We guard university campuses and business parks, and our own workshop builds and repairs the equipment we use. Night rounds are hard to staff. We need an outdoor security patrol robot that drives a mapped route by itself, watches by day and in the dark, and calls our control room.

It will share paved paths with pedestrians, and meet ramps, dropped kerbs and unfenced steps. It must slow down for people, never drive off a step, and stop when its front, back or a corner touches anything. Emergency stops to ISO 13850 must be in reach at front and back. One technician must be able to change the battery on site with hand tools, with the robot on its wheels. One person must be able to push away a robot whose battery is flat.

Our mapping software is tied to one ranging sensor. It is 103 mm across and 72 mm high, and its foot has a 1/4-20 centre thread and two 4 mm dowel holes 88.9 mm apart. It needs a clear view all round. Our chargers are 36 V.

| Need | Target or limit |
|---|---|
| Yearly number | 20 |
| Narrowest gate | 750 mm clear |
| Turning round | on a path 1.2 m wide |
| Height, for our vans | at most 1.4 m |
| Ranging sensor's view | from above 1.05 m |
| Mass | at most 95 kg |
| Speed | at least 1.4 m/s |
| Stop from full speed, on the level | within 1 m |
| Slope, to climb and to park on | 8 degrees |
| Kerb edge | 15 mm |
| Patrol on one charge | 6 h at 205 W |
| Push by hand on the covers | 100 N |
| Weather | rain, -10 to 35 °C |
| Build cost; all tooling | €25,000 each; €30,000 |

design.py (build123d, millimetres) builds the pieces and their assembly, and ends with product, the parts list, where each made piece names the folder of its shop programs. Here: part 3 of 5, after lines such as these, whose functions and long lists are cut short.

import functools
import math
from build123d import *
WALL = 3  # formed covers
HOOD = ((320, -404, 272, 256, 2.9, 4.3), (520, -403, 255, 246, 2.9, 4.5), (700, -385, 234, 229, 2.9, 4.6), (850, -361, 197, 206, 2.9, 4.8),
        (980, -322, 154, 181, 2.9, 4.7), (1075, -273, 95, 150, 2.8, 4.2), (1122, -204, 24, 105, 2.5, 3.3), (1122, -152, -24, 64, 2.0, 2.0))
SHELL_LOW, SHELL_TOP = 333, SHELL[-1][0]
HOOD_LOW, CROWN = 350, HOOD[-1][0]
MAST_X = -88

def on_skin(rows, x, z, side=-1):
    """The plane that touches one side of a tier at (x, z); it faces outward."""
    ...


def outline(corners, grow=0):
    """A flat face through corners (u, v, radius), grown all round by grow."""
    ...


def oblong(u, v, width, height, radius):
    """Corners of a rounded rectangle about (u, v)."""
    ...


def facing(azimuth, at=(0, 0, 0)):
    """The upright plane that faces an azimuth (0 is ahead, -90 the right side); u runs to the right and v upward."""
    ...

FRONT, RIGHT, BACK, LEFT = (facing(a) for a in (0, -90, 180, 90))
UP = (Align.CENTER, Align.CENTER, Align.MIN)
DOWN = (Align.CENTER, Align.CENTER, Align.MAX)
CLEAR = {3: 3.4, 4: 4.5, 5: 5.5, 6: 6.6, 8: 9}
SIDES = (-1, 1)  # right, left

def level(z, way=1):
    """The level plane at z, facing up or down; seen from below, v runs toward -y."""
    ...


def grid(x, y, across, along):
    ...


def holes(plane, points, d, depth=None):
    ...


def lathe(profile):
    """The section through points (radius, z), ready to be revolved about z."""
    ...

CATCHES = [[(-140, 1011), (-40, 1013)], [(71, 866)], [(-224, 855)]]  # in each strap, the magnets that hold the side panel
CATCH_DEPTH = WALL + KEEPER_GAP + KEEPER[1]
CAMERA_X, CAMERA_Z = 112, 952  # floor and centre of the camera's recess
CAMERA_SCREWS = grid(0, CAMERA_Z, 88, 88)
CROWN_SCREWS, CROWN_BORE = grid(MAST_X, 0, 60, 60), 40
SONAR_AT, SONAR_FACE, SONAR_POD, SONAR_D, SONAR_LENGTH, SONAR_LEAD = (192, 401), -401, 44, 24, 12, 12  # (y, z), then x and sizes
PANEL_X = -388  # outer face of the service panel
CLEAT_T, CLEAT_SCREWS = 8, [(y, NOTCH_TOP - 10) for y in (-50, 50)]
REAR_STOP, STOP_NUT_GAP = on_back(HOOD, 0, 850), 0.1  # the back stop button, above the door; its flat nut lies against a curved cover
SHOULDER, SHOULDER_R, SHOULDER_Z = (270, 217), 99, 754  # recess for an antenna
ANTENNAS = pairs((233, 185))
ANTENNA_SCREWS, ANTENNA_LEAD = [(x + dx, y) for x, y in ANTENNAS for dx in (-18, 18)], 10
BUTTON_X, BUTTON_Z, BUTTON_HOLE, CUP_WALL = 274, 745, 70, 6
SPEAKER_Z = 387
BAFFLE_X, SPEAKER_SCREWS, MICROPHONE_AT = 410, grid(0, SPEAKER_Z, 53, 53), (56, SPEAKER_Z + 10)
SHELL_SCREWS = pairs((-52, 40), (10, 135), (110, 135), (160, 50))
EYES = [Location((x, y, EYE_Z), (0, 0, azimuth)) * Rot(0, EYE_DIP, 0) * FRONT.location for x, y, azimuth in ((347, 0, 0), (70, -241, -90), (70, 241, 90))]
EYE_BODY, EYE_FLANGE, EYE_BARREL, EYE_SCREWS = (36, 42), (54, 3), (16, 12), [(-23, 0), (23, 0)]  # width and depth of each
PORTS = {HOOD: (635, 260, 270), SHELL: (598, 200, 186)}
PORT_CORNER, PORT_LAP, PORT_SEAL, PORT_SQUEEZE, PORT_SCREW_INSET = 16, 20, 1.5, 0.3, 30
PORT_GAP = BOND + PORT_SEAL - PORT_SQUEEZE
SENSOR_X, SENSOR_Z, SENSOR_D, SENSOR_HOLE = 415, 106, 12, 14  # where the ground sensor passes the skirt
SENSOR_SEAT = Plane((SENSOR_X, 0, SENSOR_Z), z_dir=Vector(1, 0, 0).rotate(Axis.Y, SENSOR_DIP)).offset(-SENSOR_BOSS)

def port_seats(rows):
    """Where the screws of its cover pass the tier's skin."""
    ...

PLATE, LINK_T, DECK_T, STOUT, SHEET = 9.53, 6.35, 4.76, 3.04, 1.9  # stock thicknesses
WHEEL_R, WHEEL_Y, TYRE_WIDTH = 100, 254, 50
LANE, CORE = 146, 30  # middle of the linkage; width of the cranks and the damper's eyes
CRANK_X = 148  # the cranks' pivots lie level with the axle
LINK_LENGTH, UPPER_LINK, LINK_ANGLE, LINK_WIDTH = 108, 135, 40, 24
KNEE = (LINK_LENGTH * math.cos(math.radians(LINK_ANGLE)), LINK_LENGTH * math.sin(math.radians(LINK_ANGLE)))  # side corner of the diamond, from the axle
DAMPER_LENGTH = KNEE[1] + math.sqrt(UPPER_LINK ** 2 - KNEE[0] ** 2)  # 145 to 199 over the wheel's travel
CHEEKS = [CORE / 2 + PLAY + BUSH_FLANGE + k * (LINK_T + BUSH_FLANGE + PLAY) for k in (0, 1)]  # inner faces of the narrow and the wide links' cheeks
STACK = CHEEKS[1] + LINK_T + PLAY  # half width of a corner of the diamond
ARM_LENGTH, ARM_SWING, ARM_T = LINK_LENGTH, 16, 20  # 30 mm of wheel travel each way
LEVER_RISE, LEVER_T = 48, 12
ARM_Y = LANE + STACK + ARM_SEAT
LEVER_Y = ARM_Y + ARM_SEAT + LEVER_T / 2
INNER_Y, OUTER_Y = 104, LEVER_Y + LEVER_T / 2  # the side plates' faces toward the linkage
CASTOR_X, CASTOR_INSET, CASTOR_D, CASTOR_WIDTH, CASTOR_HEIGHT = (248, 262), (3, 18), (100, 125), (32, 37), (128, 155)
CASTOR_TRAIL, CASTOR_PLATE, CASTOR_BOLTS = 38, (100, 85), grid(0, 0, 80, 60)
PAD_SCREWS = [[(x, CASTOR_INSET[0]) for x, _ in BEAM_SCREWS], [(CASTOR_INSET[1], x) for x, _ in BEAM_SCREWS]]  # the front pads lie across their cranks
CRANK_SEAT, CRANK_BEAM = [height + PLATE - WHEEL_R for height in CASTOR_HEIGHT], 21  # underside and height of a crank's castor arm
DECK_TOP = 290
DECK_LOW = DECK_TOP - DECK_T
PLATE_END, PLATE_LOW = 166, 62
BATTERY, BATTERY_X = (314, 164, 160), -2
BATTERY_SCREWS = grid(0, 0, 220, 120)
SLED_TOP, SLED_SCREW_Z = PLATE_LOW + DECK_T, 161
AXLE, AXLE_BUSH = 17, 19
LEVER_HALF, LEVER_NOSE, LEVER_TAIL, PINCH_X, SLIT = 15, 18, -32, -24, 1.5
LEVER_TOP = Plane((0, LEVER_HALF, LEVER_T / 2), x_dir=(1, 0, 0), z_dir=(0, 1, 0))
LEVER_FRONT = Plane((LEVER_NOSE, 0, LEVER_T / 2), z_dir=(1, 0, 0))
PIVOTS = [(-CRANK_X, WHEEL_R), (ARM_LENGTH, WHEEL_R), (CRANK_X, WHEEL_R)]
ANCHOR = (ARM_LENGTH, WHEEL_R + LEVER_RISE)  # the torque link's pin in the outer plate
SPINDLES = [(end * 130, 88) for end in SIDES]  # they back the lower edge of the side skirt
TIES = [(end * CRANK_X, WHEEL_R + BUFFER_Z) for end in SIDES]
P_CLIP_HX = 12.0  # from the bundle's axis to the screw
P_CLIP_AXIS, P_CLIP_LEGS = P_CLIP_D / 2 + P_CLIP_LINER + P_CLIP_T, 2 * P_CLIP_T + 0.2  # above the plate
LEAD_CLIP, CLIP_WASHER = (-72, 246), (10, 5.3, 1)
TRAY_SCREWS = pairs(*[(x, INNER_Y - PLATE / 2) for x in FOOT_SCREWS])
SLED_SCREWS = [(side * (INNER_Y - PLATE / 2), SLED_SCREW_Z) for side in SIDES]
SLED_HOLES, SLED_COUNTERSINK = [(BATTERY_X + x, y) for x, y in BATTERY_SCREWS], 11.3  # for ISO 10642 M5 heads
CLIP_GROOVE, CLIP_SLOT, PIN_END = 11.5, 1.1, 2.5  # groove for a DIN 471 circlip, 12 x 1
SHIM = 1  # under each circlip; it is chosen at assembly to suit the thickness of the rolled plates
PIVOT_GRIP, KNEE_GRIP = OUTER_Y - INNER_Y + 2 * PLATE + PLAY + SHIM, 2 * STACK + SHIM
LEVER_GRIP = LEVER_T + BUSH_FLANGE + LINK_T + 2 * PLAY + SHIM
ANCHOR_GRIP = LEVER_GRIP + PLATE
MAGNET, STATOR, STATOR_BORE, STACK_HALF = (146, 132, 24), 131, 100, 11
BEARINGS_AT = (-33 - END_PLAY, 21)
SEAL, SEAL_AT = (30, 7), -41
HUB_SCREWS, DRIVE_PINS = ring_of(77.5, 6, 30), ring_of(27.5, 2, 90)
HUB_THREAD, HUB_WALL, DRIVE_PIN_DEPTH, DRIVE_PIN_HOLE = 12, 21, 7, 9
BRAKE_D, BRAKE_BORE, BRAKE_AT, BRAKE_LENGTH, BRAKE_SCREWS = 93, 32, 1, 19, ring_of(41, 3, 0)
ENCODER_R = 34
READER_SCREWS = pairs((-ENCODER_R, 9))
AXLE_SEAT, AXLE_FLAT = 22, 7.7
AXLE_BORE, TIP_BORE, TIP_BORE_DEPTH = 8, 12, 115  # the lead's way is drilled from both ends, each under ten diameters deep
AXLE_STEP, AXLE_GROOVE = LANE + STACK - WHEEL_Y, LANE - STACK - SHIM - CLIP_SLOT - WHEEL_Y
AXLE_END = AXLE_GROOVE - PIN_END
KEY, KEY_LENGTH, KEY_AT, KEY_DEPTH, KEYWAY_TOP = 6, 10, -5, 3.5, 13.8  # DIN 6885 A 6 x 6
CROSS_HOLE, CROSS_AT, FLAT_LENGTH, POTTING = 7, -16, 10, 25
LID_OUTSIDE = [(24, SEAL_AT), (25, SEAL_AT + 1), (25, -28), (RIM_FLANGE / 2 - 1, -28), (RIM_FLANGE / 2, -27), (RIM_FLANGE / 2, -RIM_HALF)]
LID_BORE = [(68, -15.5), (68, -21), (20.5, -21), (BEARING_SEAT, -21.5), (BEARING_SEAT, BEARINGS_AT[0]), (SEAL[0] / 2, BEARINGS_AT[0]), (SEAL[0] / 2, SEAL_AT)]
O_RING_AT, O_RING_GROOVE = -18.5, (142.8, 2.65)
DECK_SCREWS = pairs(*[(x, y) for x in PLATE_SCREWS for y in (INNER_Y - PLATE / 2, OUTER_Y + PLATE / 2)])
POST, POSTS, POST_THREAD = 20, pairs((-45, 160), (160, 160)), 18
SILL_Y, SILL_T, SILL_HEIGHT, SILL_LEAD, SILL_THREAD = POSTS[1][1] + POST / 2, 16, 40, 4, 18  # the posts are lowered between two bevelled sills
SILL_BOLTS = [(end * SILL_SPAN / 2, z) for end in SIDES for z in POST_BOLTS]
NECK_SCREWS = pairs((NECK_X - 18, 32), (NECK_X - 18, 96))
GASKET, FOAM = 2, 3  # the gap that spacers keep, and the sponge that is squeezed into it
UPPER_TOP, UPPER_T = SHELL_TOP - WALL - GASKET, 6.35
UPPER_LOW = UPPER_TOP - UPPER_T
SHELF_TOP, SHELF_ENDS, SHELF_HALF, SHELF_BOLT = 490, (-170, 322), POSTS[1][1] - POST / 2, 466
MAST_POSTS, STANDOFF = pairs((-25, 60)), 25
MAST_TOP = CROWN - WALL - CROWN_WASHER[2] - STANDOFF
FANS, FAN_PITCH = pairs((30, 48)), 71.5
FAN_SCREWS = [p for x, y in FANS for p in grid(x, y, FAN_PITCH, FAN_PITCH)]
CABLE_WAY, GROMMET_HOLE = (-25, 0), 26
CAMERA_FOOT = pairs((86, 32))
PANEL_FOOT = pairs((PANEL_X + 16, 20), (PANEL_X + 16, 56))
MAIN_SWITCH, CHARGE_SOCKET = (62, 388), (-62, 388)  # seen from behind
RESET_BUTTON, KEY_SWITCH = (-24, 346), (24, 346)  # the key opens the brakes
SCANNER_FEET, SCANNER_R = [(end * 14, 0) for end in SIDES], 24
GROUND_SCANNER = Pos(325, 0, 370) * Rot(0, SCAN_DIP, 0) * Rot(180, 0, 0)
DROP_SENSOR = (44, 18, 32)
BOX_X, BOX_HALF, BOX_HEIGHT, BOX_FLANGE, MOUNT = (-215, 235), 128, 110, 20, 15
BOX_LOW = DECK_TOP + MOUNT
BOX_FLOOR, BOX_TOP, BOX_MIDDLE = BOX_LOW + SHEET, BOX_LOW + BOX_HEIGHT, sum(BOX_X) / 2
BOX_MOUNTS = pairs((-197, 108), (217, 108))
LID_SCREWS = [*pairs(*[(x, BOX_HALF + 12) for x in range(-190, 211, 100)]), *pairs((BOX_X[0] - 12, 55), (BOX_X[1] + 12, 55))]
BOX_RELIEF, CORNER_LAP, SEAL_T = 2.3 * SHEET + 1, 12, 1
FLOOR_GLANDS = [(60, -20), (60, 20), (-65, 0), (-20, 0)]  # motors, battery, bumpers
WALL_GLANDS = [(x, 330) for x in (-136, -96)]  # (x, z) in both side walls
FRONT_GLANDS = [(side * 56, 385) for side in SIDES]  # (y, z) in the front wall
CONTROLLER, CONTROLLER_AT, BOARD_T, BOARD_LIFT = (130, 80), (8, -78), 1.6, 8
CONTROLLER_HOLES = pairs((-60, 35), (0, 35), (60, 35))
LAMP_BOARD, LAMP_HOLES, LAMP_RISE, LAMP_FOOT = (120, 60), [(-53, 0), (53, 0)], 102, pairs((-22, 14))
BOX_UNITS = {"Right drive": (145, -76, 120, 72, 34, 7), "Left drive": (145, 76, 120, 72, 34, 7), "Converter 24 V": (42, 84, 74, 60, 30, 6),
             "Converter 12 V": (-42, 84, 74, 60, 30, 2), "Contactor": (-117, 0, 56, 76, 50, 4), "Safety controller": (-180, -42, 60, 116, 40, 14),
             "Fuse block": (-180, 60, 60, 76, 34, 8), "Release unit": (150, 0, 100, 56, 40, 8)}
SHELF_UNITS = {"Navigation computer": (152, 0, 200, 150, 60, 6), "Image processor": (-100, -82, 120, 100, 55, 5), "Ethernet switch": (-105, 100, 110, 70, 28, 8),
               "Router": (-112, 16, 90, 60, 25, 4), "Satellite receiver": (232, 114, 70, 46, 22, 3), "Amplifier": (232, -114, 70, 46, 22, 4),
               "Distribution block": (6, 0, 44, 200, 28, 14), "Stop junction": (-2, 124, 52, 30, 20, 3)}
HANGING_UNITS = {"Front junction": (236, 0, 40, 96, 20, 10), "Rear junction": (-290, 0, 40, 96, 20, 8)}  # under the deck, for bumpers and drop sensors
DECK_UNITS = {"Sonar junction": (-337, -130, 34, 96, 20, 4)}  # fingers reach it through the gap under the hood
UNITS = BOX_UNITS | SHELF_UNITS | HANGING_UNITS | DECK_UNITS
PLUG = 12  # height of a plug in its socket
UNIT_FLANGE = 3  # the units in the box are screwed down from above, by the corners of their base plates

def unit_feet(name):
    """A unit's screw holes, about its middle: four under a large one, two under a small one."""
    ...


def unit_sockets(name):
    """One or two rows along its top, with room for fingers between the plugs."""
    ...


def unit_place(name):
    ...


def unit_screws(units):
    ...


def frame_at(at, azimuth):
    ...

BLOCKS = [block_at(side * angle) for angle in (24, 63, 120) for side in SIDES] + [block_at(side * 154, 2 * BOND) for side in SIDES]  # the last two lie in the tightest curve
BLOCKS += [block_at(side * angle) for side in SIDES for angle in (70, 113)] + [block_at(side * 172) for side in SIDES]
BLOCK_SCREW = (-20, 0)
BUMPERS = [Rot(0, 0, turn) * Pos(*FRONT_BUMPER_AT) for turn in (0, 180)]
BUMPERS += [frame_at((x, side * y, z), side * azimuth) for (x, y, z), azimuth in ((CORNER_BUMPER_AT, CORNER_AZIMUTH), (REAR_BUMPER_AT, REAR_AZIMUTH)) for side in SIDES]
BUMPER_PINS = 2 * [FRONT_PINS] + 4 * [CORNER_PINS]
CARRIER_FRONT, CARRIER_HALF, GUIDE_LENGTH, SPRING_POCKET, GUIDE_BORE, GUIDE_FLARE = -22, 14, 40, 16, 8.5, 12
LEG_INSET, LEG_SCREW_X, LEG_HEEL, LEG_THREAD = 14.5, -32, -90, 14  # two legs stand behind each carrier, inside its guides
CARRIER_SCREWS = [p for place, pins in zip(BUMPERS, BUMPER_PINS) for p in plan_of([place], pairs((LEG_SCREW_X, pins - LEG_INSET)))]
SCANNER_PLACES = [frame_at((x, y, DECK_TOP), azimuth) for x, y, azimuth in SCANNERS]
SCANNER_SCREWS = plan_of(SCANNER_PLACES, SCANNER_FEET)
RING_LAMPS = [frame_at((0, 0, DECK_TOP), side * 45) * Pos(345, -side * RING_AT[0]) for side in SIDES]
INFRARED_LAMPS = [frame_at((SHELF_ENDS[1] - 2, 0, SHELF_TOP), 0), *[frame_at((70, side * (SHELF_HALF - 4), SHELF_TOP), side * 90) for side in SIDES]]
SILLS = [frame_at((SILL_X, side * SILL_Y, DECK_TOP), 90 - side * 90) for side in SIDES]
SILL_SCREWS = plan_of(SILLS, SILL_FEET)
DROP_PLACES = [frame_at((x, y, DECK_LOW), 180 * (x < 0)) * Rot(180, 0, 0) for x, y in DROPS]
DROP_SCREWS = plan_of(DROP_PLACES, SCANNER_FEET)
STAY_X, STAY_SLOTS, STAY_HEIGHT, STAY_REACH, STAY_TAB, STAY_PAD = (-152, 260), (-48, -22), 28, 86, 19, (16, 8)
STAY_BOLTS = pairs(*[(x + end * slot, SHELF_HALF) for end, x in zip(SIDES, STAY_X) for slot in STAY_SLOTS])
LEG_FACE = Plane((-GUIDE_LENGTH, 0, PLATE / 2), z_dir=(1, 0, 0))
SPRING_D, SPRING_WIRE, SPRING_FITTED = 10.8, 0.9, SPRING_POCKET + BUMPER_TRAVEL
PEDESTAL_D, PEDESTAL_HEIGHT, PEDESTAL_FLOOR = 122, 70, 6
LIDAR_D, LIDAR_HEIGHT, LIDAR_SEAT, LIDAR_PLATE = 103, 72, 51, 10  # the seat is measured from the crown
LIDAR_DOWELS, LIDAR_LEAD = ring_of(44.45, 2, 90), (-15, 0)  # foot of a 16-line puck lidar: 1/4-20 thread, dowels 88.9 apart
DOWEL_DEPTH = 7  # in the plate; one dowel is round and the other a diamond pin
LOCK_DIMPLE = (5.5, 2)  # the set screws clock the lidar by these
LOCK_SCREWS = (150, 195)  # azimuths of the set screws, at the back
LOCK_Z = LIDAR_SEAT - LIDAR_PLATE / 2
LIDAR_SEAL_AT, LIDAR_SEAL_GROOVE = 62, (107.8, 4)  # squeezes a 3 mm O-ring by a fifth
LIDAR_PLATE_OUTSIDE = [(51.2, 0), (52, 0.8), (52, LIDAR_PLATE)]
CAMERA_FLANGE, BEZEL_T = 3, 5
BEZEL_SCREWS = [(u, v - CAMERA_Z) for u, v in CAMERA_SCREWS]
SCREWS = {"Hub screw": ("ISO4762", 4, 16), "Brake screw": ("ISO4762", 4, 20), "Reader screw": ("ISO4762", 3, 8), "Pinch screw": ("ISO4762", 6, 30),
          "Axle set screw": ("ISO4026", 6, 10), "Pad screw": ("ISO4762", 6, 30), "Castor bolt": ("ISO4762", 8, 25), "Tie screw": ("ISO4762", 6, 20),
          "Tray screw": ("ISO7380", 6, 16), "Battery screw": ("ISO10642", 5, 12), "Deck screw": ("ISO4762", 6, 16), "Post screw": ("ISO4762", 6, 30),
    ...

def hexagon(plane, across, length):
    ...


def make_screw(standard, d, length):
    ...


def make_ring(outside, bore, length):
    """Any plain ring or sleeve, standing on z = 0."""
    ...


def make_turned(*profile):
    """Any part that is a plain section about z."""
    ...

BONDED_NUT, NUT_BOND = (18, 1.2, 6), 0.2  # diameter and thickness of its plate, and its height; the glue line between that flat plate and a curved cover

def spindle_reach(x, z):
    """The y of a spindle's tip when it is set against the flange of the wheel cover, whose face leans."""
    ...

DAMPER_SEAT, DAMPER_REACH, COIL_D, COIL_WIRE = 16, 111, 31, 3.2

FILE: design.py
def make_encoder_reader():
    with BuildPart() as reader:
        with Locations((-ENCODER_R, 0, -STACK_HALF)):
            Box(14, 26, 2, align=DOWN)
            Box(14, 10, 7, align=DOWN)
        holes(Plane.XY, READER_SCREWS, CLEAR[3])
    return reader.part


def make_shaft_seal():
    outside, width = SEAL[0] / 2, SEAL[1]
    return make_turned((outside, 0), (outside, width), (13, width), (13, 1.5), (10.5, 1.5), (10.5, 6), (AXLE / 2 - 0.1, 5), (9.2, 0))


BATTERY_PLUG = BACK.offset(BATTERY[0] / 2) * Pos(0, 141)


def make_battery():
    with BuildPart() as battery:
        extrude(outline(oblong(0, 0, *BATTERY[:2], 8)), amount=BATTERY[2])
        chamfer(battery.faces().sort_by(Axis.Z)[-1].edges(), 3)
        with Locations(BATTERY_PLUG):
            Cylinder(13, PLUG, align=UP)
        holes(Plane.XY, BATTERY_SCREWS, 5, 10)
    return battery.part


SWITCH_NOSE, SWITCH_BACK = 14, 62  # behind the bumper's back


def make_bumper_switch():
    """Like its plunger, it points along z, and the bumper's back lies at z = 0."""
    return make_turned((0, -SWITCH_BACK), (8, -SWITCH_BACK), (8, -GUIDE_LENGTH), (6, -GUIDE_LENGTH), (6, -SWITCH_NOSE), (3.05, -SWITCH_NOSE), (3.05, -26), (0, -26))


def make_bumper_plunger():
    return make_turned((0, -20), (3, -20), (3, -1), (2, 0), (0, 0))


# ---------------------------------------------------------------- bought electrics and sensors
STOP_RISE, STOP_TRAVEL, STOP_NECK, STOP_DEPTH, RING_NUT = 39, 5, 13, 47, 6


def make_stop_body():
    return make_turned((0, -STOP_NECK), (11, -STOP_NECK), (11, 0), (14.75, 0), (14.75, 10), (13.75, 11), (9.15, 11), (9.15, 5), (0, 5))


def make_stop_head():
    with BuildPart() as head:
        revolve(Plane.XZ * outline([(0, 10.2, 0), (9, 10.2, 0), (9, 20, 0), (15, 20, 1.5), (15, STOP_RISE, 9.5), (0, STOP_RISE, 0)]))
    return head.part


def make_stop_contacts():
    with BuildPart() as contacts:
        extrude(level(-STOP_NECK) * outline(oblong(0, 0, 29.5, 29.5, 2)), amount=-6)
        with Locations(*[(5 * side, 0, -STOP_NECK - 6) for side in SIDES]):
            Box(9.7, 38, STOP_DEPTH - STOP_NECK - 6, align=DOWN)
    return contacts.part


def make_ring_nut(low=0, height=RING_NUT):
    with BuildPart() as nut:
        with Locations((0, 0, low)):
            Cylinder(14.5, height, align=UP)
        with PolarLocations(14.5, 12):
            Hole(1.45)
        Hole(11)
    return nut.part


BUTTON_THREAD, BUTTON_DEPTH, BUTTON_TRAVEL, BUTTON_NUT = 15, 33, 2.5, 3


def make_button_body():
    return make_turned((0, -BUTTON_DEPTH), (5, -BUTTON_DEPTH), (5, -26), (7, -26), (7, -BUTTON_THREAD), (8, -BUTTON_THREAD), (8, 0), (9, 0), (9, 1.2), (8.2, 2),
                       (6.1, 2), (6.1, -3.1), (0, -3.1))


def make_button_cap():
    return make_turned((0, -0.5), (6, -0.5), (6, 2), (5.7, 2.3), (0, 2.3))


def make_button_nut():
    with BuildPart() as nut:
        hexagon(level(-2), 18, -BUTTON_NUT)
        Hole(8.04)
    return nut.part


KEY_NECK, KEY_RIM, KEY_FACE, KEY_BACK, KEY_NUT, KEY_TURN = 16, 9, 19, 45, 5, 90
KEY_SOCKET, KEY_RIB = 4, oblong(0, 9.5, 3, 5, 0)


def make_key_switch():
    with BuildPart() as head:
        revolve(lathe([(0, -2), (8, -2), (8, -KEY_NECK), (11, -KEY_NECK), (11, 0), (15, 0), (15, KEY_RIM - 1.5), (13.5, KEY_RIM), (0, KEY_RIM)]))
        holes(level(KEY_RIM), [(0, 0)], KEY_FACE + 0.3, KEY_RIM - 2)
        extrude(outline(oblong(0, 11.5, 3, 2.4, 0)), amount=-1.6)  # the lug in the panel's notch
        extrude(level(-KEY_NECK) * outline(KEY_RIB), amount=KEY_SOCKET, mode=Mode.SUBTRACT)
    return head.part


def make_key_lock():
    """The key is drawn out."""
    with BuildPart() as lock:
        revolve(lathe([(0, 2), (KEY_FACE / 2, 2), (KEY_FACE / 2, KEY_RIM + 1), (KEY_FACE / 2 - 0.5, KEY_RIM + 1.5), (0, KEY_RIM + 1.5)]))
        extrude(level(4) * outline(oblong(0, 0, 2, 8, 0)), amount=KEY_RIM, mode=Mode.SUBTRACT)
    return lock.part


def make_key_contacts():
    """Their carrier sits on the barrel, with a rib in its slot."""
    with BuildPart() as contacts:
        extrude(level(-KEY_NECK) * outline(oblong(0, 0, 30, 34, 2)), amount=KEY_SOCKET, both=True)
        holes(level(KEY_SOCKET - KEY_NECK), [(0, 0)], 22, KEY_SOCKET)
        extrude(level(-KEY_NECK) * outline(KEY_RIB), amount=KEY_SOCKET)
        extrude(level(-KEY_BACK) * outline(oblong(0, 0, 9.8, 40, 0)), amount=KEY_BACK - KEY_NECK - KEY_SOCKET)
    return contacts.part


def make_main_switch():
    with BuildPart() as switch:
        extrude(outline(oblong(0, 0, 44, 44, 5)), amount=-36)
        Cylinder(11, 12, align=UP)
        extrude(level(12) * outline(oblong(0, 0, 7, 19, 3)), amount=14)
    return switch.part


def make_charge_socket():
    return make_turned((0, -30), (9, -30), (9, -14), (11, -14), (11, 0), (15, 0), (15, 3), (12, 3), (12, 12), (0, 12))


def make_unit(name):
    """A cased unit with a keyed plug in each socket."""
    length, width, height, _ = UNITS[name][2:]
    with BuildPart() as unit:
        extrude(outline(oblong(0, 0, length, width, 3)), amount=height)
        chamfer(unit.faces().sort_by(Axis.Z)[-1].edges(), 1.5)
        extrude([level(height) * outline([(u - 5.5, v - 5.5, 0), (u + 5.5, v - 5.5, 0), (u + 5.5, v + 3, 0), (u + 3, v + 5.5, 0), (u - 5.5, v + 5.5, 0)])
                 for u, v in unit_sockets(name)], amount=PLUG)
        if name in BOX_UNITS:
            with Locations(*[(math.copysign(length / 2, x), math.copysign(width / 2, y), UNIT_FLANGE) for x, y in unit_feet(name)]):
                Box(25, 25, height, align=UP, mode=Mode.SUBTRACT)
        holes(Plane.XY, unit_feet(name), CLEAR[4] if name in BOX_UNITS else 4, 8)
    return unit.part


FAN, FAN_DEPTH, FAN_BORE, FAN_HUB, GUARD_T = 80, 25, 76.4, 35, 1


def make_fan_frame():
    with BuildPart() as frame:
        extrude([level(z) * outline(oblong(0, 0, FAN, FAN, 3.5)) for z in (0, FAN_DEPTH - 4)], amount=4)
        Cylinder(FAN / 2 - 0.2, FAN_DEPTH, align=UP)
        Hole(FAN_BORE / 2)
        Cylinder(FAN_HUB / 2, 3, align=UP)
        with PolarLocations(0, 2, angular_range=180):
            Box(FAN - 2, 4, 3, align=UP)
        holes(Plane.XY, grid(0, 0, FAN_PITCH, FAN_PITCH), 4.3)
    return frame.part


def make_fan_rotor():
    with BuildPart() as rotor:
        with Locations((0, 0, 13.7)):
            Cylinder(FAN_HUB / 2, 21)
            with PolarLocations(25, 7):
                Box(22, 22, 1.2, rotation=(48, 0, 0))
    return rotor.part


def make_fan_guard():
    with BuildPart() as guard:
        with BuildSketch():
            RectangleRounded(FAN, FAN, 3.5)
            for r in (38, 31, 24, 17, 10):
                Circle(r, mode=Mode.SUBTRACT)
                Circle(r - 5.5)
            with PolarLocations(0, 2, 45, angular_range=180):
                Rectangle(FAN, 2)
        extrude(amount=GUARD_T)
        holes(Plane.XY, grid(0, 0, FAN_PITCH, FAN_PITCH), 5)
    return guard.part


FILTER_D, FILTER_T = 77, 8


def make_filter_frame():
    """A guard with a rim that grips the mat; the fan draws the mat against it."""
    with BuildPart() as frame:
        add(make_fan_guard())
        add(make_ring(FAN - 1, FILTER_D - 0.6, GUARD_T + FILTER_T))
    return frame.part


SPEAKER_FLANGE, SPEAKER_DEPTH = 2, 33


def make_speaker():
    with BuildPart() as speaker:
        extrude(outline(oblong(0, 0, 66, 66, 8)), amount=-SPEAKER_FLANGE)
        revolve(lathe([(0, -SPEAKER_DEPTH), (22.5, -SPEAKER_DEPTH), (22.5, -19), (25, -19), (30, -SPEAKER_FLANGE), (0, -SPEAKER_FLANGE)]))
        Cone(10, 28, 14, align=DOWN, mode=Mode.SUBTRACT)
        holes(Plane.XY, grid(0, 0, 53, 53), 3.6)
    return speaker.part


def make_microphone():
    return make_turned((0, 0), (4.85, 0), (4.85, 6.7), (3.5, 6.7), (3.5, 6.9), (0, 6.9))


def make_scanner():
    with BuildPart() as scanner:
        revolve(Plane.XZ * outline([(0, 0, 0), (SCANNER_R, 0, 0), (SCANNER_R, 16, 1), (22, 16, 0), (21, 38, 0), (22, 38, 0), (22, 42, 2), (0, 42, 0)]))
        holes(Plane.XY, SCANNER_FEET, 4, 7)
    return scanner.part


GROUND_SENSOR = 52  # from its shoulder to its face


def make_ground_sensor():
    r = SENSOR_D / 2
    return make_turned((0, -10), (r + 3, -10), (r + 3, 0), (r, 0), (r, GROUND_SENSOR - 1), (r - 1, GROUND_SENSOR), (0, GROUND_SENSOR))


def make_drop_sensor():
    """It looks along z, out of a sunk window."""
    length, width, height = DROP_SENSOR
    with BuildPart() as sensor:
        extrude(outline(oblong(0, 0, length, width, 3)), amount=height)
        extrude(level(height) * outline(oblong(0, 0, length / 2, width - 6, 3)), amount=-3, mode=Mode.SUBTRACT)
        holes(Plane.XY, SCANNER_FEET, 4, 7)
    return sensor.part


def make_sonar():
    return make_turned((0, -SONAR_LENGTH), (SONAR_D / 2, -SONAR_LENGTH), (SONAR_D / 2, 0), (8, 0), (8, -1), (0, -1))


def make_antenna():
    with BuildPart() as antenna:
        extrude(outline(oblong(0, 0, 70, 58, 0)), amount=15)
        extrude(antenna.faces().sort_by(Axis.Z)[-1], amount=11, taper=35)
        fillet(antenna.edges(), 1.5)
        holes(Plane.XY, [(x - ANTENNAS[0][0], 0) for x, _ in ANTENNA_SCREWS[:2]], 4, 7)
    return antenna.part


def make_window_camera():
    """It looks along z; the front of its lens lies at z = 0."""
    seat = level(-EYE_BARREL[1])
    with BuildPart() as camera:
        Cylinder(EYE_BARREL[0] / 2, EYE_BARREL[1], align=DOWN)
        extrude(seat * outline(oblong(0, 0, EYE_FLANGE[0], EYE_BODY[0], 3)), amount=-EYE_FLANGE[1])
        extrude(seat * outline(oblong(0, 0, EYE_BODY[0], EYE_BODY[0], 3)), amount=EYE_BARREL[1] - EYE_BODY[1])
        holes(seat, EYE_SCREWS, CLEAR[3])
    return camera.part


def make_lidar():
    r = LIDAR_D / 2
    with BuildPart() as lidar:
        revolve(Plane.XZ * outline([(0, 0, 0), (r, 0, 1), (r, 19, 0), (r - 1, 19, 0), (r - 1, 60, 0), (r, 60, 0), (r, LIDAR_HEIGHT, 3), (0, LIDAR_HEIGHT, 0)]))
        holes(Plane.XY, [(0, 0)], 6.35, 7.1)
        holes(Plane.XY, LIDAR_DOWELS, 4.05, 6)
    return lidar.part


CAMERA_BACK, DOME_AT, DOME_R = 56, 14, 46


def make_camera():
    with BuildPart() as camera:
        revolve(lathe([(0, -CAMERA_BACK), (46, -CAMERA_BACK), (50, 4 - CAMERA_BACK), (50, 0), (70, 0), (70, CAMERA_FLANGE), (52, CAMERA_FLANGE),
                       (52, DOME_AT - 2), (50, DOME_AT), (0, DOME_AT)]))
        with Locations((0, 0, DOME_AT)):
            Sphere(36)
            Cylinder(15, 38, align=UP)
        holes(level(DOME_AT + 38), [(0, 0)], 22, 2)
        holes(Plane.XY, BEZEL_SCREWS, CLEAR[4])
    return camera.part


def make_camera_dome():
    with BuildPart() as dome:
        with Locations((0, 0, DOME_AT)):
            Sphere(DOME_R)
            Sphere(DOME_R - 2, mode=Mode.SUBTRACT)
        split(bisect_by=level(DOME_AT))
    return dome.part


# ---------------------------------------------------------------- where each copy lies; right before left, rear before front
def at(plane, points=((0, 0),)):
    return [plane.location * Pos(*point) for point in points]


def within(places, inner):
    return [place * location for place in places for location in inner]


def across(x, y, z, way, x_dir=(1, 0, 0)):
    """A place whose z points along y, one way or the other."""
    return Plane((x, y, z), x_dir=x_dir, z_dir=(0, way, 0)).location


def below(z, points):
    """Places on a level face that looks down."""
    return [Pos(x, y, z) * OVER for x, y in points]


def rise(z):
    return [Pos(0, 0, z)]


HERE, OVER, AHEAD = [Location()], Rot(180, 0, 0), FRONT.location
CORNERS = [(side, end) for side in SIDES for end in SIDES]
MOTORS = [across(0, side * WHEEL_Y, WHEEL_R, side) for side in SIDES]
ARMS = [across(0, side * ARM_Y + ARM_T / 2, WHEEL_R, -1) for side in SIDES]
LEVERS = [across(0, side * LEVER_Y + LEVER_T / 2, WHEEL_R, -1) for side in SIDES]
CRANKS = [across(end * CRANK_X, side * LANE + end * CORE / 2, WHEEL_R, -end, (end, 0, 0)) for side, end in CORNERS]
CASTORS = [Pos(end * CASTOR_X[end > 0], side * (LANE - CASTOR_INSET[end > 0]), CASTOR_HEIGHT[end > 0]) for side, end in CORNERS]
PADS = [castor * Rot(0, 0, 90 * side - 90 * (end < 0)) for castor, (side, end) in zip(CASTORS, CORNERS)]
KNEE_Z, TOP_Z = WHEEL_R + KNEE[1], WHEEL_R + DAMPER_LENGTH
DIAMOND = [(-KNEE[0], KNEE_Z), (KNEE[0], KNEE_Z), (0, TOP_Z)]  # the corners that have pins of their own


def cheeks(*links):
    """Both cheeks of links (from, to, whether it is a wide one), the inner one first."""
    return [across(a[0], side * (LANE + face * (CHEEKS[wide] + LINK_T)), a[1], -side * face, (b[0] - a[0], 0, b[1] - a[1]))
            for side in SIDES for a, b, wide in links for face in SIDES]


LOWER_LINKS = cheeks(((0, WHEEL_R), DIAMOND[0], 1), ((0, WHEEL_R), DIAMOND[1], 0))
UPPER_LINKS = cheeks((DIAMOND[0], DIAMOND[2], 0), (DIAMOND[1], DIAMOND[2], 1))
TORQUE_LINKS = [across(0, side * (ARM_Y + ARM_T / 2 - LINK_T), ANCHOR[1], side) for side in SIDES]
KNEE_PINS = [across(x, side * (LANE + STACK), z, -side) for side in SIDES for x, z in DIAMOND]
PIVOT_PINS = [across(x, side * (OUTER_Y + PLATE), z, -side) for side in SIDES for x, z in PIVOTS]
LEVER_PINS = [across(0, side * OUTER_Y, ANCHOR[1], -side) for side in SIDES]
ANCHOR_PINS = [across(ANCHOR[0], side * (OUTER_Y + PLATE), ANCHOR[1], -side) for side in SIDES]

CLIPS = {"Axle": within(MOTORS, [Pos(0, 0, AXLE_GROOVE + CLIP_SLOT) * OVER]), "Knee": within(KNEE_PINS, rise(KNEE_GRIP)), "Pivot": within(PIVOT_PINS, rise(PIVOT_GRIP)),
         "Lever": within(LEVER_PINS, rise(LEVER_GRIP)), "Anchor": within(ANCHOR_PINS, rise(ANCHOR_GRIP))}
LEAD_CLIPS = [across(LEAD_CLIP[0], side * (INNER_Y - PLATE), LEAD_CLIP[1], -side, (0, 0, 1)) for side in SIDES]
DAMPERS = [Pos(0, side * LANE, WHEEL_R) for side in SIDES]
SWITCHES = within(BUMPERS, [AHEAD])
GUIDES = [place * AHEAD * Pos(side * pins, 0) for place, pins in zip(BUMPERS, BUMPER_PINS) for side in SIDES]
LEGS = [place * across(0, side * (pins - LEG_INSET) + PLATE / 2, 0, -1) for place, pins in zip(BUMPERS, BUMPER_PINS) for side in SIDES]
CORNER_BUMPERS = [BUMPERS[2], BUMPERS[3] * OVER, BUMPERS[4] * OVER, BUMPERS[5]]  # their long ends lie along the sides
CATCH_SEATS = [on_skin(HOOD, *catch, side).offset(-CATCH_DEPTH).location for side in SIDES for strap in CATCHES for catch in strap]
PORT_SEATS = [seat.location for rows in PORTS for seat in port_seats(rows)]
LAMPS = RING_LAMPS + INFRARED_LAMPS
LAMP_FACES = within(LAMPS, at(FRONT.offset(-SHEET), [(0, LAMP_RISE)]))
LAMP_BOARDS = within(LAMP_FACES, rise(BOARD_LIFT))
CONTROLLER_PLACE = Pos(*CONTROLLER_AT, BOX_LOW + BOARD_LIFT)
GLANDS = [*below(BOX_LOW, FLOOR_GLANDS), *[across(x, side * BOX_HALF, z, side) for side in SIDES for x, z in WALL_GLANDS],
          *at(FRONT.offset(BOX_X[1]), FRONT_GLANDS)]
PANEL_FACE, PANEL_INSIDE = BACK.offset(-PANEL_X), BACK.offset(-PANEL_X - STOUT)
STOPS = at(FRONT.offset(BUTTON_X), [(0, BUTTON_Z)]) + at(REAR_STOP)
CAMERA = at(FRONT.offset(CAMERA_X), [(0, CAMERA_Z)])
SONARS = at(BACK.offset(-SONAR_FACE), [(-side * SONAR_AT[0], SONAR_AT[1]) for side in SIDES])
LIDAR = Pos(MAST_X, 0, CROWN + LIDAR_SEAT)
BUFFER_LENGTH = 36
STAYS = [Plane((x, side * SHELF_HALF, SHELF_BOLT), x_dir=(end, 0, 0), z_dir=(0, 0, side * end)).location for side in SIDES for end, x in zip(SIDES, STAY_X)]
BOX_CORNERS = [frame_at((BOX_X[i], side * BOX_HALF, BOX_LOW), azimuth) for i, side, azimuth in ((1, 1, 0), (0, 1, 90), (0, -1, 180), (1, -1, 270))]


def both_faces(x, thickness):
    return [Pos(x, 0, thickness), Pos(x, 0, 0) * OVER]


def flipped(places):
    return within(places, [OVER])


PLACES = {
    # hub motors
    **dict.fromkeys(("Axle", "Stator carrier", "Stator", "Encoder reader", "Hub shell", "Hub lid", "Tyre"), MOTORS),
    **dict.fromkeys(("Brake", "Brake disc", "Carrier circlip"), within(MOTORS, rise(BRAKE_AT))),
    **dict.fromkeys(("Bearing inner ring", "Bearing outer ring"), within(MOTORS, [Pos(0, 0, z) for z in BEARINGS_AT])),
    "Key": within(MOTORS, [Plane((AXLE_SEAT / 2 - KEY_DEPTH, 0, KEY_AT), x_dir=(0, 0, 1), z_dir=(1, 0, 0)).location]),
    "Lead sleeve": within(MOTORS, at(Plane.YZ.offset(AXLE_BORE / 2 + 0.5), [(0, CROSS_AT)])),
    "Potting": within(MOTORS, rise(AXLE_END)),
    "Brake screw": within(MOTORS, below(-STACK_HALF, BRAKE_SCREWS)),
    "Reader screw": within(MOTORS, below(-STACK_HALF - 2, READER_SCREWS)),
    "Magnet ring": within(MOTORS, rise(-MAGNET[2] / 2)),
    "Drive pin": within(MOTORS, at(level(HUB_WALL + DRIVE_PIN_DEPTH - 12), DRIVE_PINS)),
    "Encoder ring": within(MOTORS, rise(LID_BORE[1][1])),
    "O-ring": within(MOTORS, rise(O_RING_AT)),
    "Shaft seal": within(MOTORS, rise(SEAL_AT)),
    "Hub screw": within(MOTORS, below(LID_OUTSIDE[2][1], HUB_SCREWS)),
    # linkage
    "Trailing arm": ARMS,
    "Arm bush": within(ARMS, both_faces(ARM_LENGTH, ARM_T)),
    "Axle bush": within(ARMS, both_faces(0, ARM_T)),
    "Torque lever": LEVERS,
    "Pinch screw": within(LEVERS, at(LEVER_TOP, [(PINCH_X, 0)])),
    "Axle set screw": within(LEVERS, at(LEVER_FRONT.offset(AXLE_FLAT + SCREWS["Axle set screw"][2] - LEVER_NOSE))),
    "Crank": CRANKS[::2], "Front crank": CRANKS[1::2],
    "Crank bush": within(CRANKS, both_faces(0, CORE)),
    **dict.fromkeys(("Castor pad", "Castor plate"), PADS[::2]), **dict.fromkeys(("Castor fork", "Castor wheel"), CASTORS[::2]),
    **dict.fromkeys(("Front castor pad", "Front castor plate"), PADS[1::2]), **dict.fromkeys(("Front castor fork", "Front castor wheel"), CASTORS[1::2]),
    "Pad screw": [pad * screw for j, pad in enumerate(PADS) for screw in at(level(PLATE + CRANK_BEAM), PAD_SCREWS[j % 2])],
    "Castor bolt": within(PADS, at(level(PLATE), CASTOR_BOLTS)),
    "Castor nut": within(PADS, below(-3, CASTOR_BOLTS)),
    "Link": LOWER_LINKS + TORQUE_LINKS,
    "Upper link": UPPER_LINKS,
    "Link bush": [place * Pos(x, 0, LINK_T) for links, length in ((LOWER_LINKS + TORQUE_LINKS, LINK_LENGTH), (UPPER_LINKS, UPPER_LINK)) for place in links for x in (0, length)],
    "Damper tube": DAMPERS,
    "Damper spring": within(DAMPERS, rise(DAMPER_SEAT)),
    "Damper rod": flipped(within(DAMPERS, rise(DAMPER_LENGTH))),
    "Knee pin": KNEE_PINS, "Pivot pin": PIVOT_PINS, "Lever pin": LEVER_PINS, "Anchor pin": ANCHOR_PINS,
    **{f"{pin} circlip": places for pin, places in CLIPS.items()},
    **{f"{pin} shim": within(places, rise(-SHIM)) for pin, places in CLIPS.items()},
    "Inner spacer": [across(end * CRANK_X, side * INNER_Y, WHEEL_R, side) for side, end in CORNERS],
    "Outer spacer": [across(end * CRANK_X, side * OUTER_Y, WHEEL_R, -side) for side, end in CORNERS],
    "Arm spacer": [across(ARM_LENGTH, side * INNER_Y, WHEEL_R, side) for side in SIDES],
    "Short spacer": [across(ARM_LENGTH, side * OUTER_Y, z, -side) for side in SIDES for z in (WHEEL_R, ANCHOR[1])],
    "Tie rod": [across(x, side * INNER_Y, z, side) for side in SIDES for x, z in TIES],
    "Buffer": [across(x, side * (LANE - BUFFER_LENGTH / 2), z, side) for side in SIDES for x, z in TIES],
    "Tie screw": [across(x, side * y, z, side * way) for side in SIDES for y, way in ((INNER_Y - PLATE, -1), (OUTER_Y + PLATE, 1)) for x, z in TIES],
    "Inner plate": [across(0, side * (INNER_Y - PLATE / 2) + PLATE / 2, 0, -1) for side in SIDES],
    "Outer plate": [across(0, side * (OUTER_Y + PLATE / 2) + PLATE / 2, 0, -1) for side in SIDES],
    **dict.fromkeys(("Spindle", "Spindle cap"), [across(x, side * spindle_reach(x, z), z, side) for side in SIDES for x, z in SPINDLES]),
    "Spindle nut": [across(x, side * (OUTER_Y + PLATE), z, side) for side in SIDES for x, z in SPINDLES],
    **dict.fromkeys(("P-clip band", "P-clip liner"), LEAD_CLIPS),
    "Clip washer": within(LEAD_CLIPS, [Pos(P_CLIP_HX, 0, P_CLIP_LEGS)]),
    "Clip screw": within(LEAD_CLIPS, [Pos(P_CLIP_HX, 0, P_CLIP_LEGS + CLIP_WASHER[2])]),
    # base
    "Tray screw": below(PLATE_LOW - STOUT, TRAY_SCREWS),
    "Battery": [Pos(BATTERY_X, 0, SLED_TOP)],
    "Battery screw": below(PLATE_LOW + 0.05, SLED_HOLES),
    "Sled screw": at(BACK.offset(PLATE_END + DECK_T), SLED_SCREWS),
    "Deck screw": at(level(DECK_TOP), DECK_SCREWS),
    "Post": at(level(DECK_TOP), POSTS),
    "Sill": SILLS,
    "Sill screw": below(DECK_LOW, SILL_SCREWS),
    "Post screw": within(SILLS, at(LEFT.offset(SILL_T), SILL_BOLTS)),
    "Neck screw": at(level(DECK_TOP + STOUT), NECK_SCREWS),
    "Skirt block": BLOCKS,
    "Block insert": within(BLOCKS, [Pos(*BLOCK_SCREW)]),
    "Skirt screw": within(BLOCKS, [Pos(*BLOCK_SCREW, DECK_T)]),
    "Ground sensor": at(SENSOR_SEAT),
    "Front carrier": BUMPERS[:2], "Corner carrier": BUMPERS[2:],
    "Long leg": LEGS[:8], "Short leg": LEGS[8:],
    "Leg screw": within(LEGS, at(LEG_FACE.offset(GUIDE_LENGTH + CARRIER_FRONT))),
    "Front bumper": BUMPERS[:1], "Back bumper": BUMPERS[1:2], "Corner bumper": CORNER_BUMPERS[:2], "Rear bumper": CORNER_BUMPERS[2:],
    "Front bar": BUMPERS[:2], "Corner bar": CORNER_BUMPERS,
    "Carrier screw": at(level(DECK_TOP), CARRIER_SCREWS),
    "Guide screw": flipped(GUIDES),
    "Bumper spring": within(GUIDES, rise(-SPRING_FITTED)),
    **dict.fromkeys(("Bumper switch", "Bumper plunger"), SWITCHES),
    "Switch nut": within(SWITCHES, rise(CARRIER_FRONT)),
    "Scanner": SCANNER_PLACES,
    "Scanner screw": below(DECK_LOW, SCANNER_SCREWS),
    "Ground scanner": [GROUND_SCANNER],
    "Ground scanner screw": within([GROUND_SCANNER], below(-STOUT, SCANNER_FEET)),
    "Drop sensor": DROP_PLACES,
    "Drop sensor screw": at(level(DECK_TOP), DROP_SCREWS),
    # electrics
    "Panel screw": at(level(DECK_TOP + STOUT), PANEL_FOOT),
    "Panel clinch nut": flipped(at(PANEL_INSIDE, CLEAT_SCREWS)),
    **dict.fromkeys(("Stop button", "Stop head", "Stop contacts"), STOPS),
    "Stop nut": [STOPS[0] * Pos(0, 0, 2 - WALL), STOPS[1] * Pos(0, 0, 2 - WALL - STOP_NUT_GAP)],
    **dict.fromkeys(("Button body", "Button cap"), at(PANEL_FACE, [RESET_BUTTON])),
    "Button nut": at(PANEL_INSIDE.offset(2), [RESET_BUTTON]),
    **dict.fromkeys(("Key switch", "Key lock", "Key contacts"), at(PANEL_FACE, [KEY_SWITCH])),
    "Key switch nut": at(PANEL_INSIDE.offset(2), [KEY_SWITCH]),
    "Main switch": at(PANEL_INSIDE, [MAIN_SWITCH]),
    "Charge socket": at(PANEL_FACE, [CHARGE_SOCKET]),
    "Ring nut": at(PANEL_FACE, [MAIN_SWITCH]) + flipped(at(PANEL_INSIDE, [CHARGE_SOCKET])),
    "Rubber mount": at(level(DECK_TOP), BOX_MOUNTS),
    "Mount nut": below(DECK_LOW, BOX_MOUNTS),
    "Mount seal": at(level(BOX_FLOOR), BOX_MOUNTS),
    "Box nut": at(level(BOX_FLOOR + SEAL_T), BOX_MOUNTS),
    "Box corner": BOX_CORNERS,
    "Lid spacer": at(level(BOX_TOP), LID_SCREWS),
    "Box clinch nut": below(BOX_TOP - SHEET, LID_SCREWS),
    "Lid screw": at(level(BOX_TOP + GASKET + SHEET), LID_SCREWS),
    "Gland": GLANDS,
    "Gland nut": flipped(within(GLANDS, rise(-SHEET))),
    "Controller board": [CONTROLLER_PLACE],
    "Board standoff": within([CONTROLLER_PLACE], at(level(-BOARD_LIFT), CONTROLLER_HOLES)),
    "Board screw": within([CONTROLLER_PLACE], at(level(BOARD_T), CONTROLLER_HOLES)),
    **{name: [unit_place(name)] for name in UNITS},
    "Junction screw": at(level(DECK_TOP), unit_screws(HANGING_UNITS)) + below(DECK_LOW, unit_screws(DECK_UNITS)),
    "Window camera": EYES,
    "Window camera screw": within(EYES, below(-EYE_BARREL[1] - EYE_FLANGE[1], EYE_SCREWS)),
    "Floor nut": below(BOX_LOW, unit_screws(BOX_UNITS)),
    "Box unit screw": at(level(BOX_FLOOR + UNIT_FLANGE), unit_screws(BOX_UNITS)),
    "Shelf unit screw": below(SHELF_TOP - STOUT, unit_screws(SHELF_UNITS)),
    "Lamp bracket": LAMPS,
    "Lamp screw": within(LAMPS, at(level(SHEET), LAMP_FOOT)),
    "Lamp standoff": within(LAMP_FACES, at(Plane.XY, LAMP_HOLES)),
    "Ring lamp board": LAMP_BOARDS[:2], "Infrared lamp board": LAMP_BOARDS[2:],
    "Lamp board screw": within(LAMP_BOARDS, at(level(BOARD_T), LAMP_HOLES)),
    # upper frame
    "Shelf screw": [across(x, y + math.copysign(POST / 2, y), SHELF_BOLT, y) for x, y in POSTS],
    "Shelf clinch nut": [across(x, math.copysign(SHELF_HALF - STOUT, y), SHELF_BOLT, -y) for x, y in POSTS + STAY_BOLTS],
    "Shell stay": STAYS,
    "Stay pad": within(STAYS, at(facing(45, (STAY_REACH, STAY_REACH, 0)), [(17, 0)])),
    "Stay screw": [across(x, y + math.copysign(STOUT, y), SHELF_BOLT, y) for x, y in STAY_BOLTS],
    "Upper deck screw": at(level(UPPER_TOP - 0.03), POSTS),
    "Mast post": at(level(UPPER_TOP), MAST_POSTS),
    "Mast screw": below(UPPER_LOW, MAST_POSTS),
    "Mast plate screw": at(level(MAST_TOP), MAST_POSTS),
    "Mast standoff": at(level(MAST_TOP), CROWN_SCREWS),
    **dict.fromkeys(("Fan frame", "Fan rotor"), below(UPPER_LOW, FANS)),
    "Fan guard": below(UPPER_LOW - FAN_DEPTH, FANS),
    # The fans blow downward: they take air from high under the hood through the mats, and it leaves by the gap over the skirt.
    "Filter frame": at(level(UPPER_TOP), FANS),
    "Filter mat": at(level(UPPER_TOP + GUARD_T), FANS),
    "Fan screw": at(level(UPPER_TOP + GUARD_T), FAN_SCREWS),
    "Guard screw": below(UPPER_LOW - FAN_DEPTH - GUARD_T, FAN_SCREWS),
    "Grommet": at(level(UPPER_LOW), [CABLE_WAY]),
    "Bracket screw": at(level(UPPER_TOP + STOUT), CAMERA_FOOT),
    "Camera clinch nut": flipped(at(FRONT.offset(CAMERA_X - WALL - STOUT), CAMERA_SCREWS)),
    # on the covers
    "Shell spacer": at(level(UPPER_TOP), SHELL_SCREWS),
    "Shell seal": at(level(SHELL_TOP), SHELL_SCREWS),
    "Shell screw": at(level(SHELL_TOP + SEAL_T), SHELL_SCREWS),
    "Door nut": flipped(within(PORT_SEATS, rise(-WALL - NUT_BOND))),
    "Door washer": within(PORT_SEATS, rise(PORT_GAP + WALL)),
    "Door screw": within(PORT_SEATS, rise(PORT_GAP + WALL + PORT_SEAL - PORT_SQUEEZE)),
    "Panel magnet": flipped(CATCH_SEATS), "Keeper": CATCH_SEATS,
    "Crown sleeve": at(level(CROWN - WALL), CROWN_SCREWS),
    "Crown washer": below(CROWN - WALL, CROWN_SCREWS),
    "Antenna": at(level(SHOULDER_Z), ANTENNAS),
    "Antenna screw": below(SHOULDER_Z - WALL, ANTENNA_SCREWS),
    "Speaker": at(FRONT.offset(BAFFLE_X), [(0, SPEAKER_Z)]),
    "Speaker screw": flipped(at(FRONT.offset(BAFFLE_X - SPEAKER_FLANGE), SPEAKER_SCREWS)),
    "Microphone": at(FRONT.offset(BAFFLE_X), [MICROPHONE_AT]),
    "Sonar": SONARS,
    "Cleat screw": at(PANEL_FACE.offset(CLEAT_T), CLEAT_SCREWS),
    **dict.fromkeys(("Camera", "Camera dome"), CAMERA),
    "Bezel": within(CAMERA, rise(CAMERA_FLANGE)),
    "Camera screw": at(FRONT.offset(CAMERA_X + CAMERA_FLANGE + BEZEL_T), CAMERA_SCREWS),
    "Pedestal": [Pos(MAST_X, 0, CROWN)],
    "Pedestal screw": at(level(CROWN + PEDESTAL_FLOOR), CROWN_SCREWS),
    "Lidar seal": [Pos(MAST_X, 0, CROWN + LIDAR_SEAL_AT)],
    "Lidar": [LIDAR],
    "Lidar plate": [LIDAR * Pos(0, 0, -LIDAR_PLATE)],
    "Lidar dowel": within([LIDAR], at(level(-DOWEL_DEPTH), LIDAR_DOWELS[:1])),
    "Diamond pin": within([LIDAR], at(level(-DOWEL_DEPTH), LIDAR_DOWELS[1:])),
    "Lidar screw": [LIDAR * Pos(0, 0, -LIDAR_PLATE) * OVER],
    "Lock screw": [facing(a, (MAST_X, 0, CROWN + LOCK_Z)).offset(LIDAR_PLATE_OUTSIDE[-1][0] - LOCK_DIMPLE[1] + SCREWS["Lock screw"][2]).location
                   for a in LOCK_SCREWS],
}


def copies(name, piece):
    return [place * piece for place in PLACES[name]]


def screws(name):
    return copies(name, make_screw(*SCREWS[name]))


def names(piece, k=0, of=1):
    """The copies of a piece, or the k-th of so many equal shares of them."""
    count = len(PLACES.get(piece, HERE)) // of
    return [f"{piece}-{k * count + i + 1}" for i in range(count)]


def one(piece, k=0):
    return f"{piece}-{k + 1}"


def shares(pieces, k, of):
    return [copy for piece in pieces for copy in names(piece, k, of)]


def spot(place, *point):
    return tuple(round(v, 3) for v in (place * Pos(*point)).position)


def heading(place, way=(0, 0, 1)):
    return tuple(round(v, 6) for v in (place * Pos(*way)).position - place.position)


def place_of(copy):
    piece, _, number = copy.rpartition("-")
    return PLACES.get(piece, HERE)[int(number) - 1]


# ---------------------------------------------------------------- order of assembly
X, Y, Z, BEHIND, UNDER = (1, 0, 0), (0, 1, 0), (0, 0, 1), (-1, 0, 0), (0, 0, -1)
HANDS, ENDS = ("right", "left"), ("rear", "front")


def put(copies, way=None, travel=0):
    return [{"put": copies if isinstance(copies, list) else [copies], **({"from": way, "travel": travel} if way else {})}]


def slip(copy, *moves):
    """A step with several straight moves, told from the copy's place outward."""
    return [{"put": [copy], "path": [tuple(round(v, 3) for v in move) for move in moves]}]


def fit(piece, travel, k=0, of=1, way=Z):
    """Steps that bring copies in along their own axis."""
    ways = {}
    for copy in names(piece, k, of):
        ways.setdefault(heading(place_of(copy), way), []).append(copy)
    return [step for way, copies in ways.items() for step in put(copies, way, travel)]


def group(name, steps, way=None, travel=0):
    """Steps that build a group aside and put it in."""
    return [{"group": name, "steps": [step for part in steps for step in part]}, *put("@" + name, way, travel)]


def motor_steps(k):
    hand, out, back = HANDS[k], (0, SIDES[k], 0), (0, -SIDES[k], 0)
    inner, outer = ([one("Bearing inner ring", 2 * k + i), one("Bearing outer ring", 2 * k + i)] for i in (0, 1))
    return [put(one("Axle", k)), fit("Key", 15, k, 2), fit("Lead sleeve", 15, k, 2),
            group(f"{hand} stator", [put(one("Stator carrier", k)), put(one("Stator", k), out, 35), put(one("Encoder reader", k), back, 15), fit("Reader screw", 20, k, 2)], out, 75),
            put(one("Carrier circlip", k), out, 55), put(shares(("Brake", "Brake disc"), k, 2), out, 55), fit("Brake screw", 30, k, 2),
            [{"put": [one("Potting", k)], "in_place": "poured"}],
            group(f"{hand} hub", [put(one("Hub shell", k)), put(one("Magnet ring", k), back, 45), put(outer, back, 60), put(names("Drive pin", k, 2), back, 60),
                                  put(one("Tyre", k), back, 60)], out, 85),
            group(f"{hand} hub lid", [put(one("Hub lid", k)), put(inner, out, 25), put(one("O-ring", k), out, 12), put(one("Encoder ring", k), out, 12),
                                      put(one("Shaft seal", k), back, 15)], back, 135),
            fit("Hub screw", 25, k, 2),
            group(f"{hand} lever", [put(one("Torque lever", k)), fit("Lever pin", 30, k, 2, UNDER)], back, 105), fit("Axle set screw", 20, k, 2), fit("Pinch screw", 40, k, 2)]


def at_corner(j, *pieces):
    """The j-th corner's copies of pieces that come in a rear and a front size."""
    return [one(f"Front {piece.lower()}" if j % 2 else piece, j // 2) for piece in pieces]


def crank_steps(j):
    return [put(at_corner(j, "Crank")), fit("Crank bush", 20, j, 4), put(at_corner(j, "Castor pad"), UNDER, 90), fit("Pad screw", 40, j, 4),
            put(at_corner(j, "Castor plate", "Castor fork", "Castor wheel"), UNDER, 80), fit("Castor bolt", 45, j, 4),
            *[slip(nut, (0, 0, -14), (0, math.copysign(40, (place_of(nut).position - PADS[j].position).Y), 0)) for nut in names("Castor nut", j, 4)]]


LINK_NAMES = shares(("Link", "Upper link"), 0, 1)


def link_parts(*numbers):
    """Links with their bushes."""
    return [copy for n in numbers for copy in (LINK_NAMES[n], *names("Link bush", n, len(LINK_NAMES)))]


def link_numbers(k):
    """One side's first lower cheek, first upper cheek and torque link. Cheeks count from the rear to the front, the inner one first."""
    return 4 * k, len(PLACES["Link"]) + 4 * k, len(LOWER_LINKS) + k


def gear_steps(k):
    """One side's running gear is built on its outer plate, whose pins stand as pegs for all that follows. The damper goes in strapped to its length."""
    hand, out, back = HANDS[k], (0, SIDES[k], 0), (0, -SIDES[k], 0)
    (lower, upper, torque), (rear_pin, *other_pins) = link_numbers(k), names("Knee pin", k, 2)

    def link(n, way=back, *more):
        return group(f"link {n + 1}", [put(LINK_NAMES[n]), fit("Link bush", 12, n, len(LINK_NAMES)), *more], way, 110)

    def clips(*pins):
        return [step for part in ("shim", "circlip") for step in put(shares([f"{pin} {part}" for pin in pins], k, 2), back, 12)]

    return [put(one("Outer plate", k)), put(shares(("Pivot pin", "Anchor pin"), k, 2), out, 140), put(shares(("Outer spacer", "Short spacer"), k, 2), back, 130),
            *[group(f"{hand} {ENDS[e]} tie", [put(one("Tie rod", 2 * k + e)), fit("Buffer", 90, 2 * k + e, 4)], back, 130) for e in (0, 1)], fit("Tie screw", 30, 2 * k + 1, 4),
            *[group(f"{hand} {ENDS[e]} spindle", [put(shares(("Spindle", "Spindle cap"), 2 * k + e, 4)), fit("Spindle nut", 25, 2 * k + e, 4, UNDER)], out, 25) for e in (0, 1)],
            group(f"{hand} arm", [put(one("Trailing arm", k)), fit("Arm bush", 20, k, 2), fit("Axle bush", 20, k, 2)], back, 120),
            group(f"{hand} motor", motor_steps(k), out, 130), link(torque), clips("Lever", "Anchor"),
            group(f"{hand} diamond", [link(lower + 1, None, put(rear_pin, out, 75)), link(upper + 1), link(upper + 3, out, put(other_pins, out, 75)), link(lower + 3)], back, 110),
            put(shares(("Damper tube", "Damper spring", "Damper rod"), k, 2), back, 90),
            *[group(f"{hand} {ENDS[e]} crank", crank_steps(2 * k + e), back, 120) for e in (0, 1)],
            link(lower + 2), link(upper), link(lower), link(upper + 2), clips("Axle", "Knee"), put(shares(("Inner spacer", "Arm spacer"), k, 2), back, 100),
            put(one("Inner plate", k), back, 30), fit("Tie screw", 30, 2 * k, 4), clips("Pivot"),
            put(shares(("P-clip band", "P-clip liner"), k, 2), back, 15), fit("Clip washer", 15, k, 2), fit("Clip screw", 25, k, 2)]


SKIRT_BLOCKS = {"Front skirt": range(4), "Right rear skirt": (4, 6), "Left rear skirt": (5, 7), "Right skirt": (8, 9), "Left skirt": (10, 11), "Battery door": (12, 13)}
CARRIERS, LEG_NAMES = shares(("Front carrier", "Corner carrier"), 0, 1), shares(("Long leg", "Short leg"), 0, 1)
BUMPER_NAMES, BAR_NAMES = shares(("Front bumper", "Back bumper", "Corner bumper", "Rear bumper"), 0, 1), shares(("Front bar", "Corner bar"), 0, 1)
LAMP_NAMES = shares(("Ring lamp board", "Infrared lamp board"), 0, 1)


def carrier_steps(k):
    back, count = heading(BUMPERS[k], BEHIND), len(BUMPERS)
    return [put(CARRIERS[k]), put(shares(("Bumper switch", "Bumper plunger"), k, count), back, 50), fit("Switch nut", 30, k, count),
            put(LEG_NAMES[2 * k:2 * k + 2], back, 50), fit("Leg screw", 40, k, count)]


def foam_steps(k):
    out = heading(BUMPERS[k], X)
    return [*put(names("Bumper spring", k, len(BUMPERS)), out, 30), *group(f"bumper {k + 1}", [put(BAR_NAMES[k]), put(BUMPER_NAMES[k], out, 45)], out, 30)]


def bumper_steps(k):
    inward, down, count = Vector(heading(BUMPERS[k], BEHIND)), Vector(UNDER), len(BUMPERS)
    return [group(f"carrier {k + 1}", carrier_steps(k))[0], *slip(f"@carrier {k + 1}", inward * 110, down * 260), *fit("Carrier screw", 20, k, count), *foam_steps(k),
            *[step for screw in names("Guide screw", k, count) for step in slip(screw, inward * 90, down * 200)]]
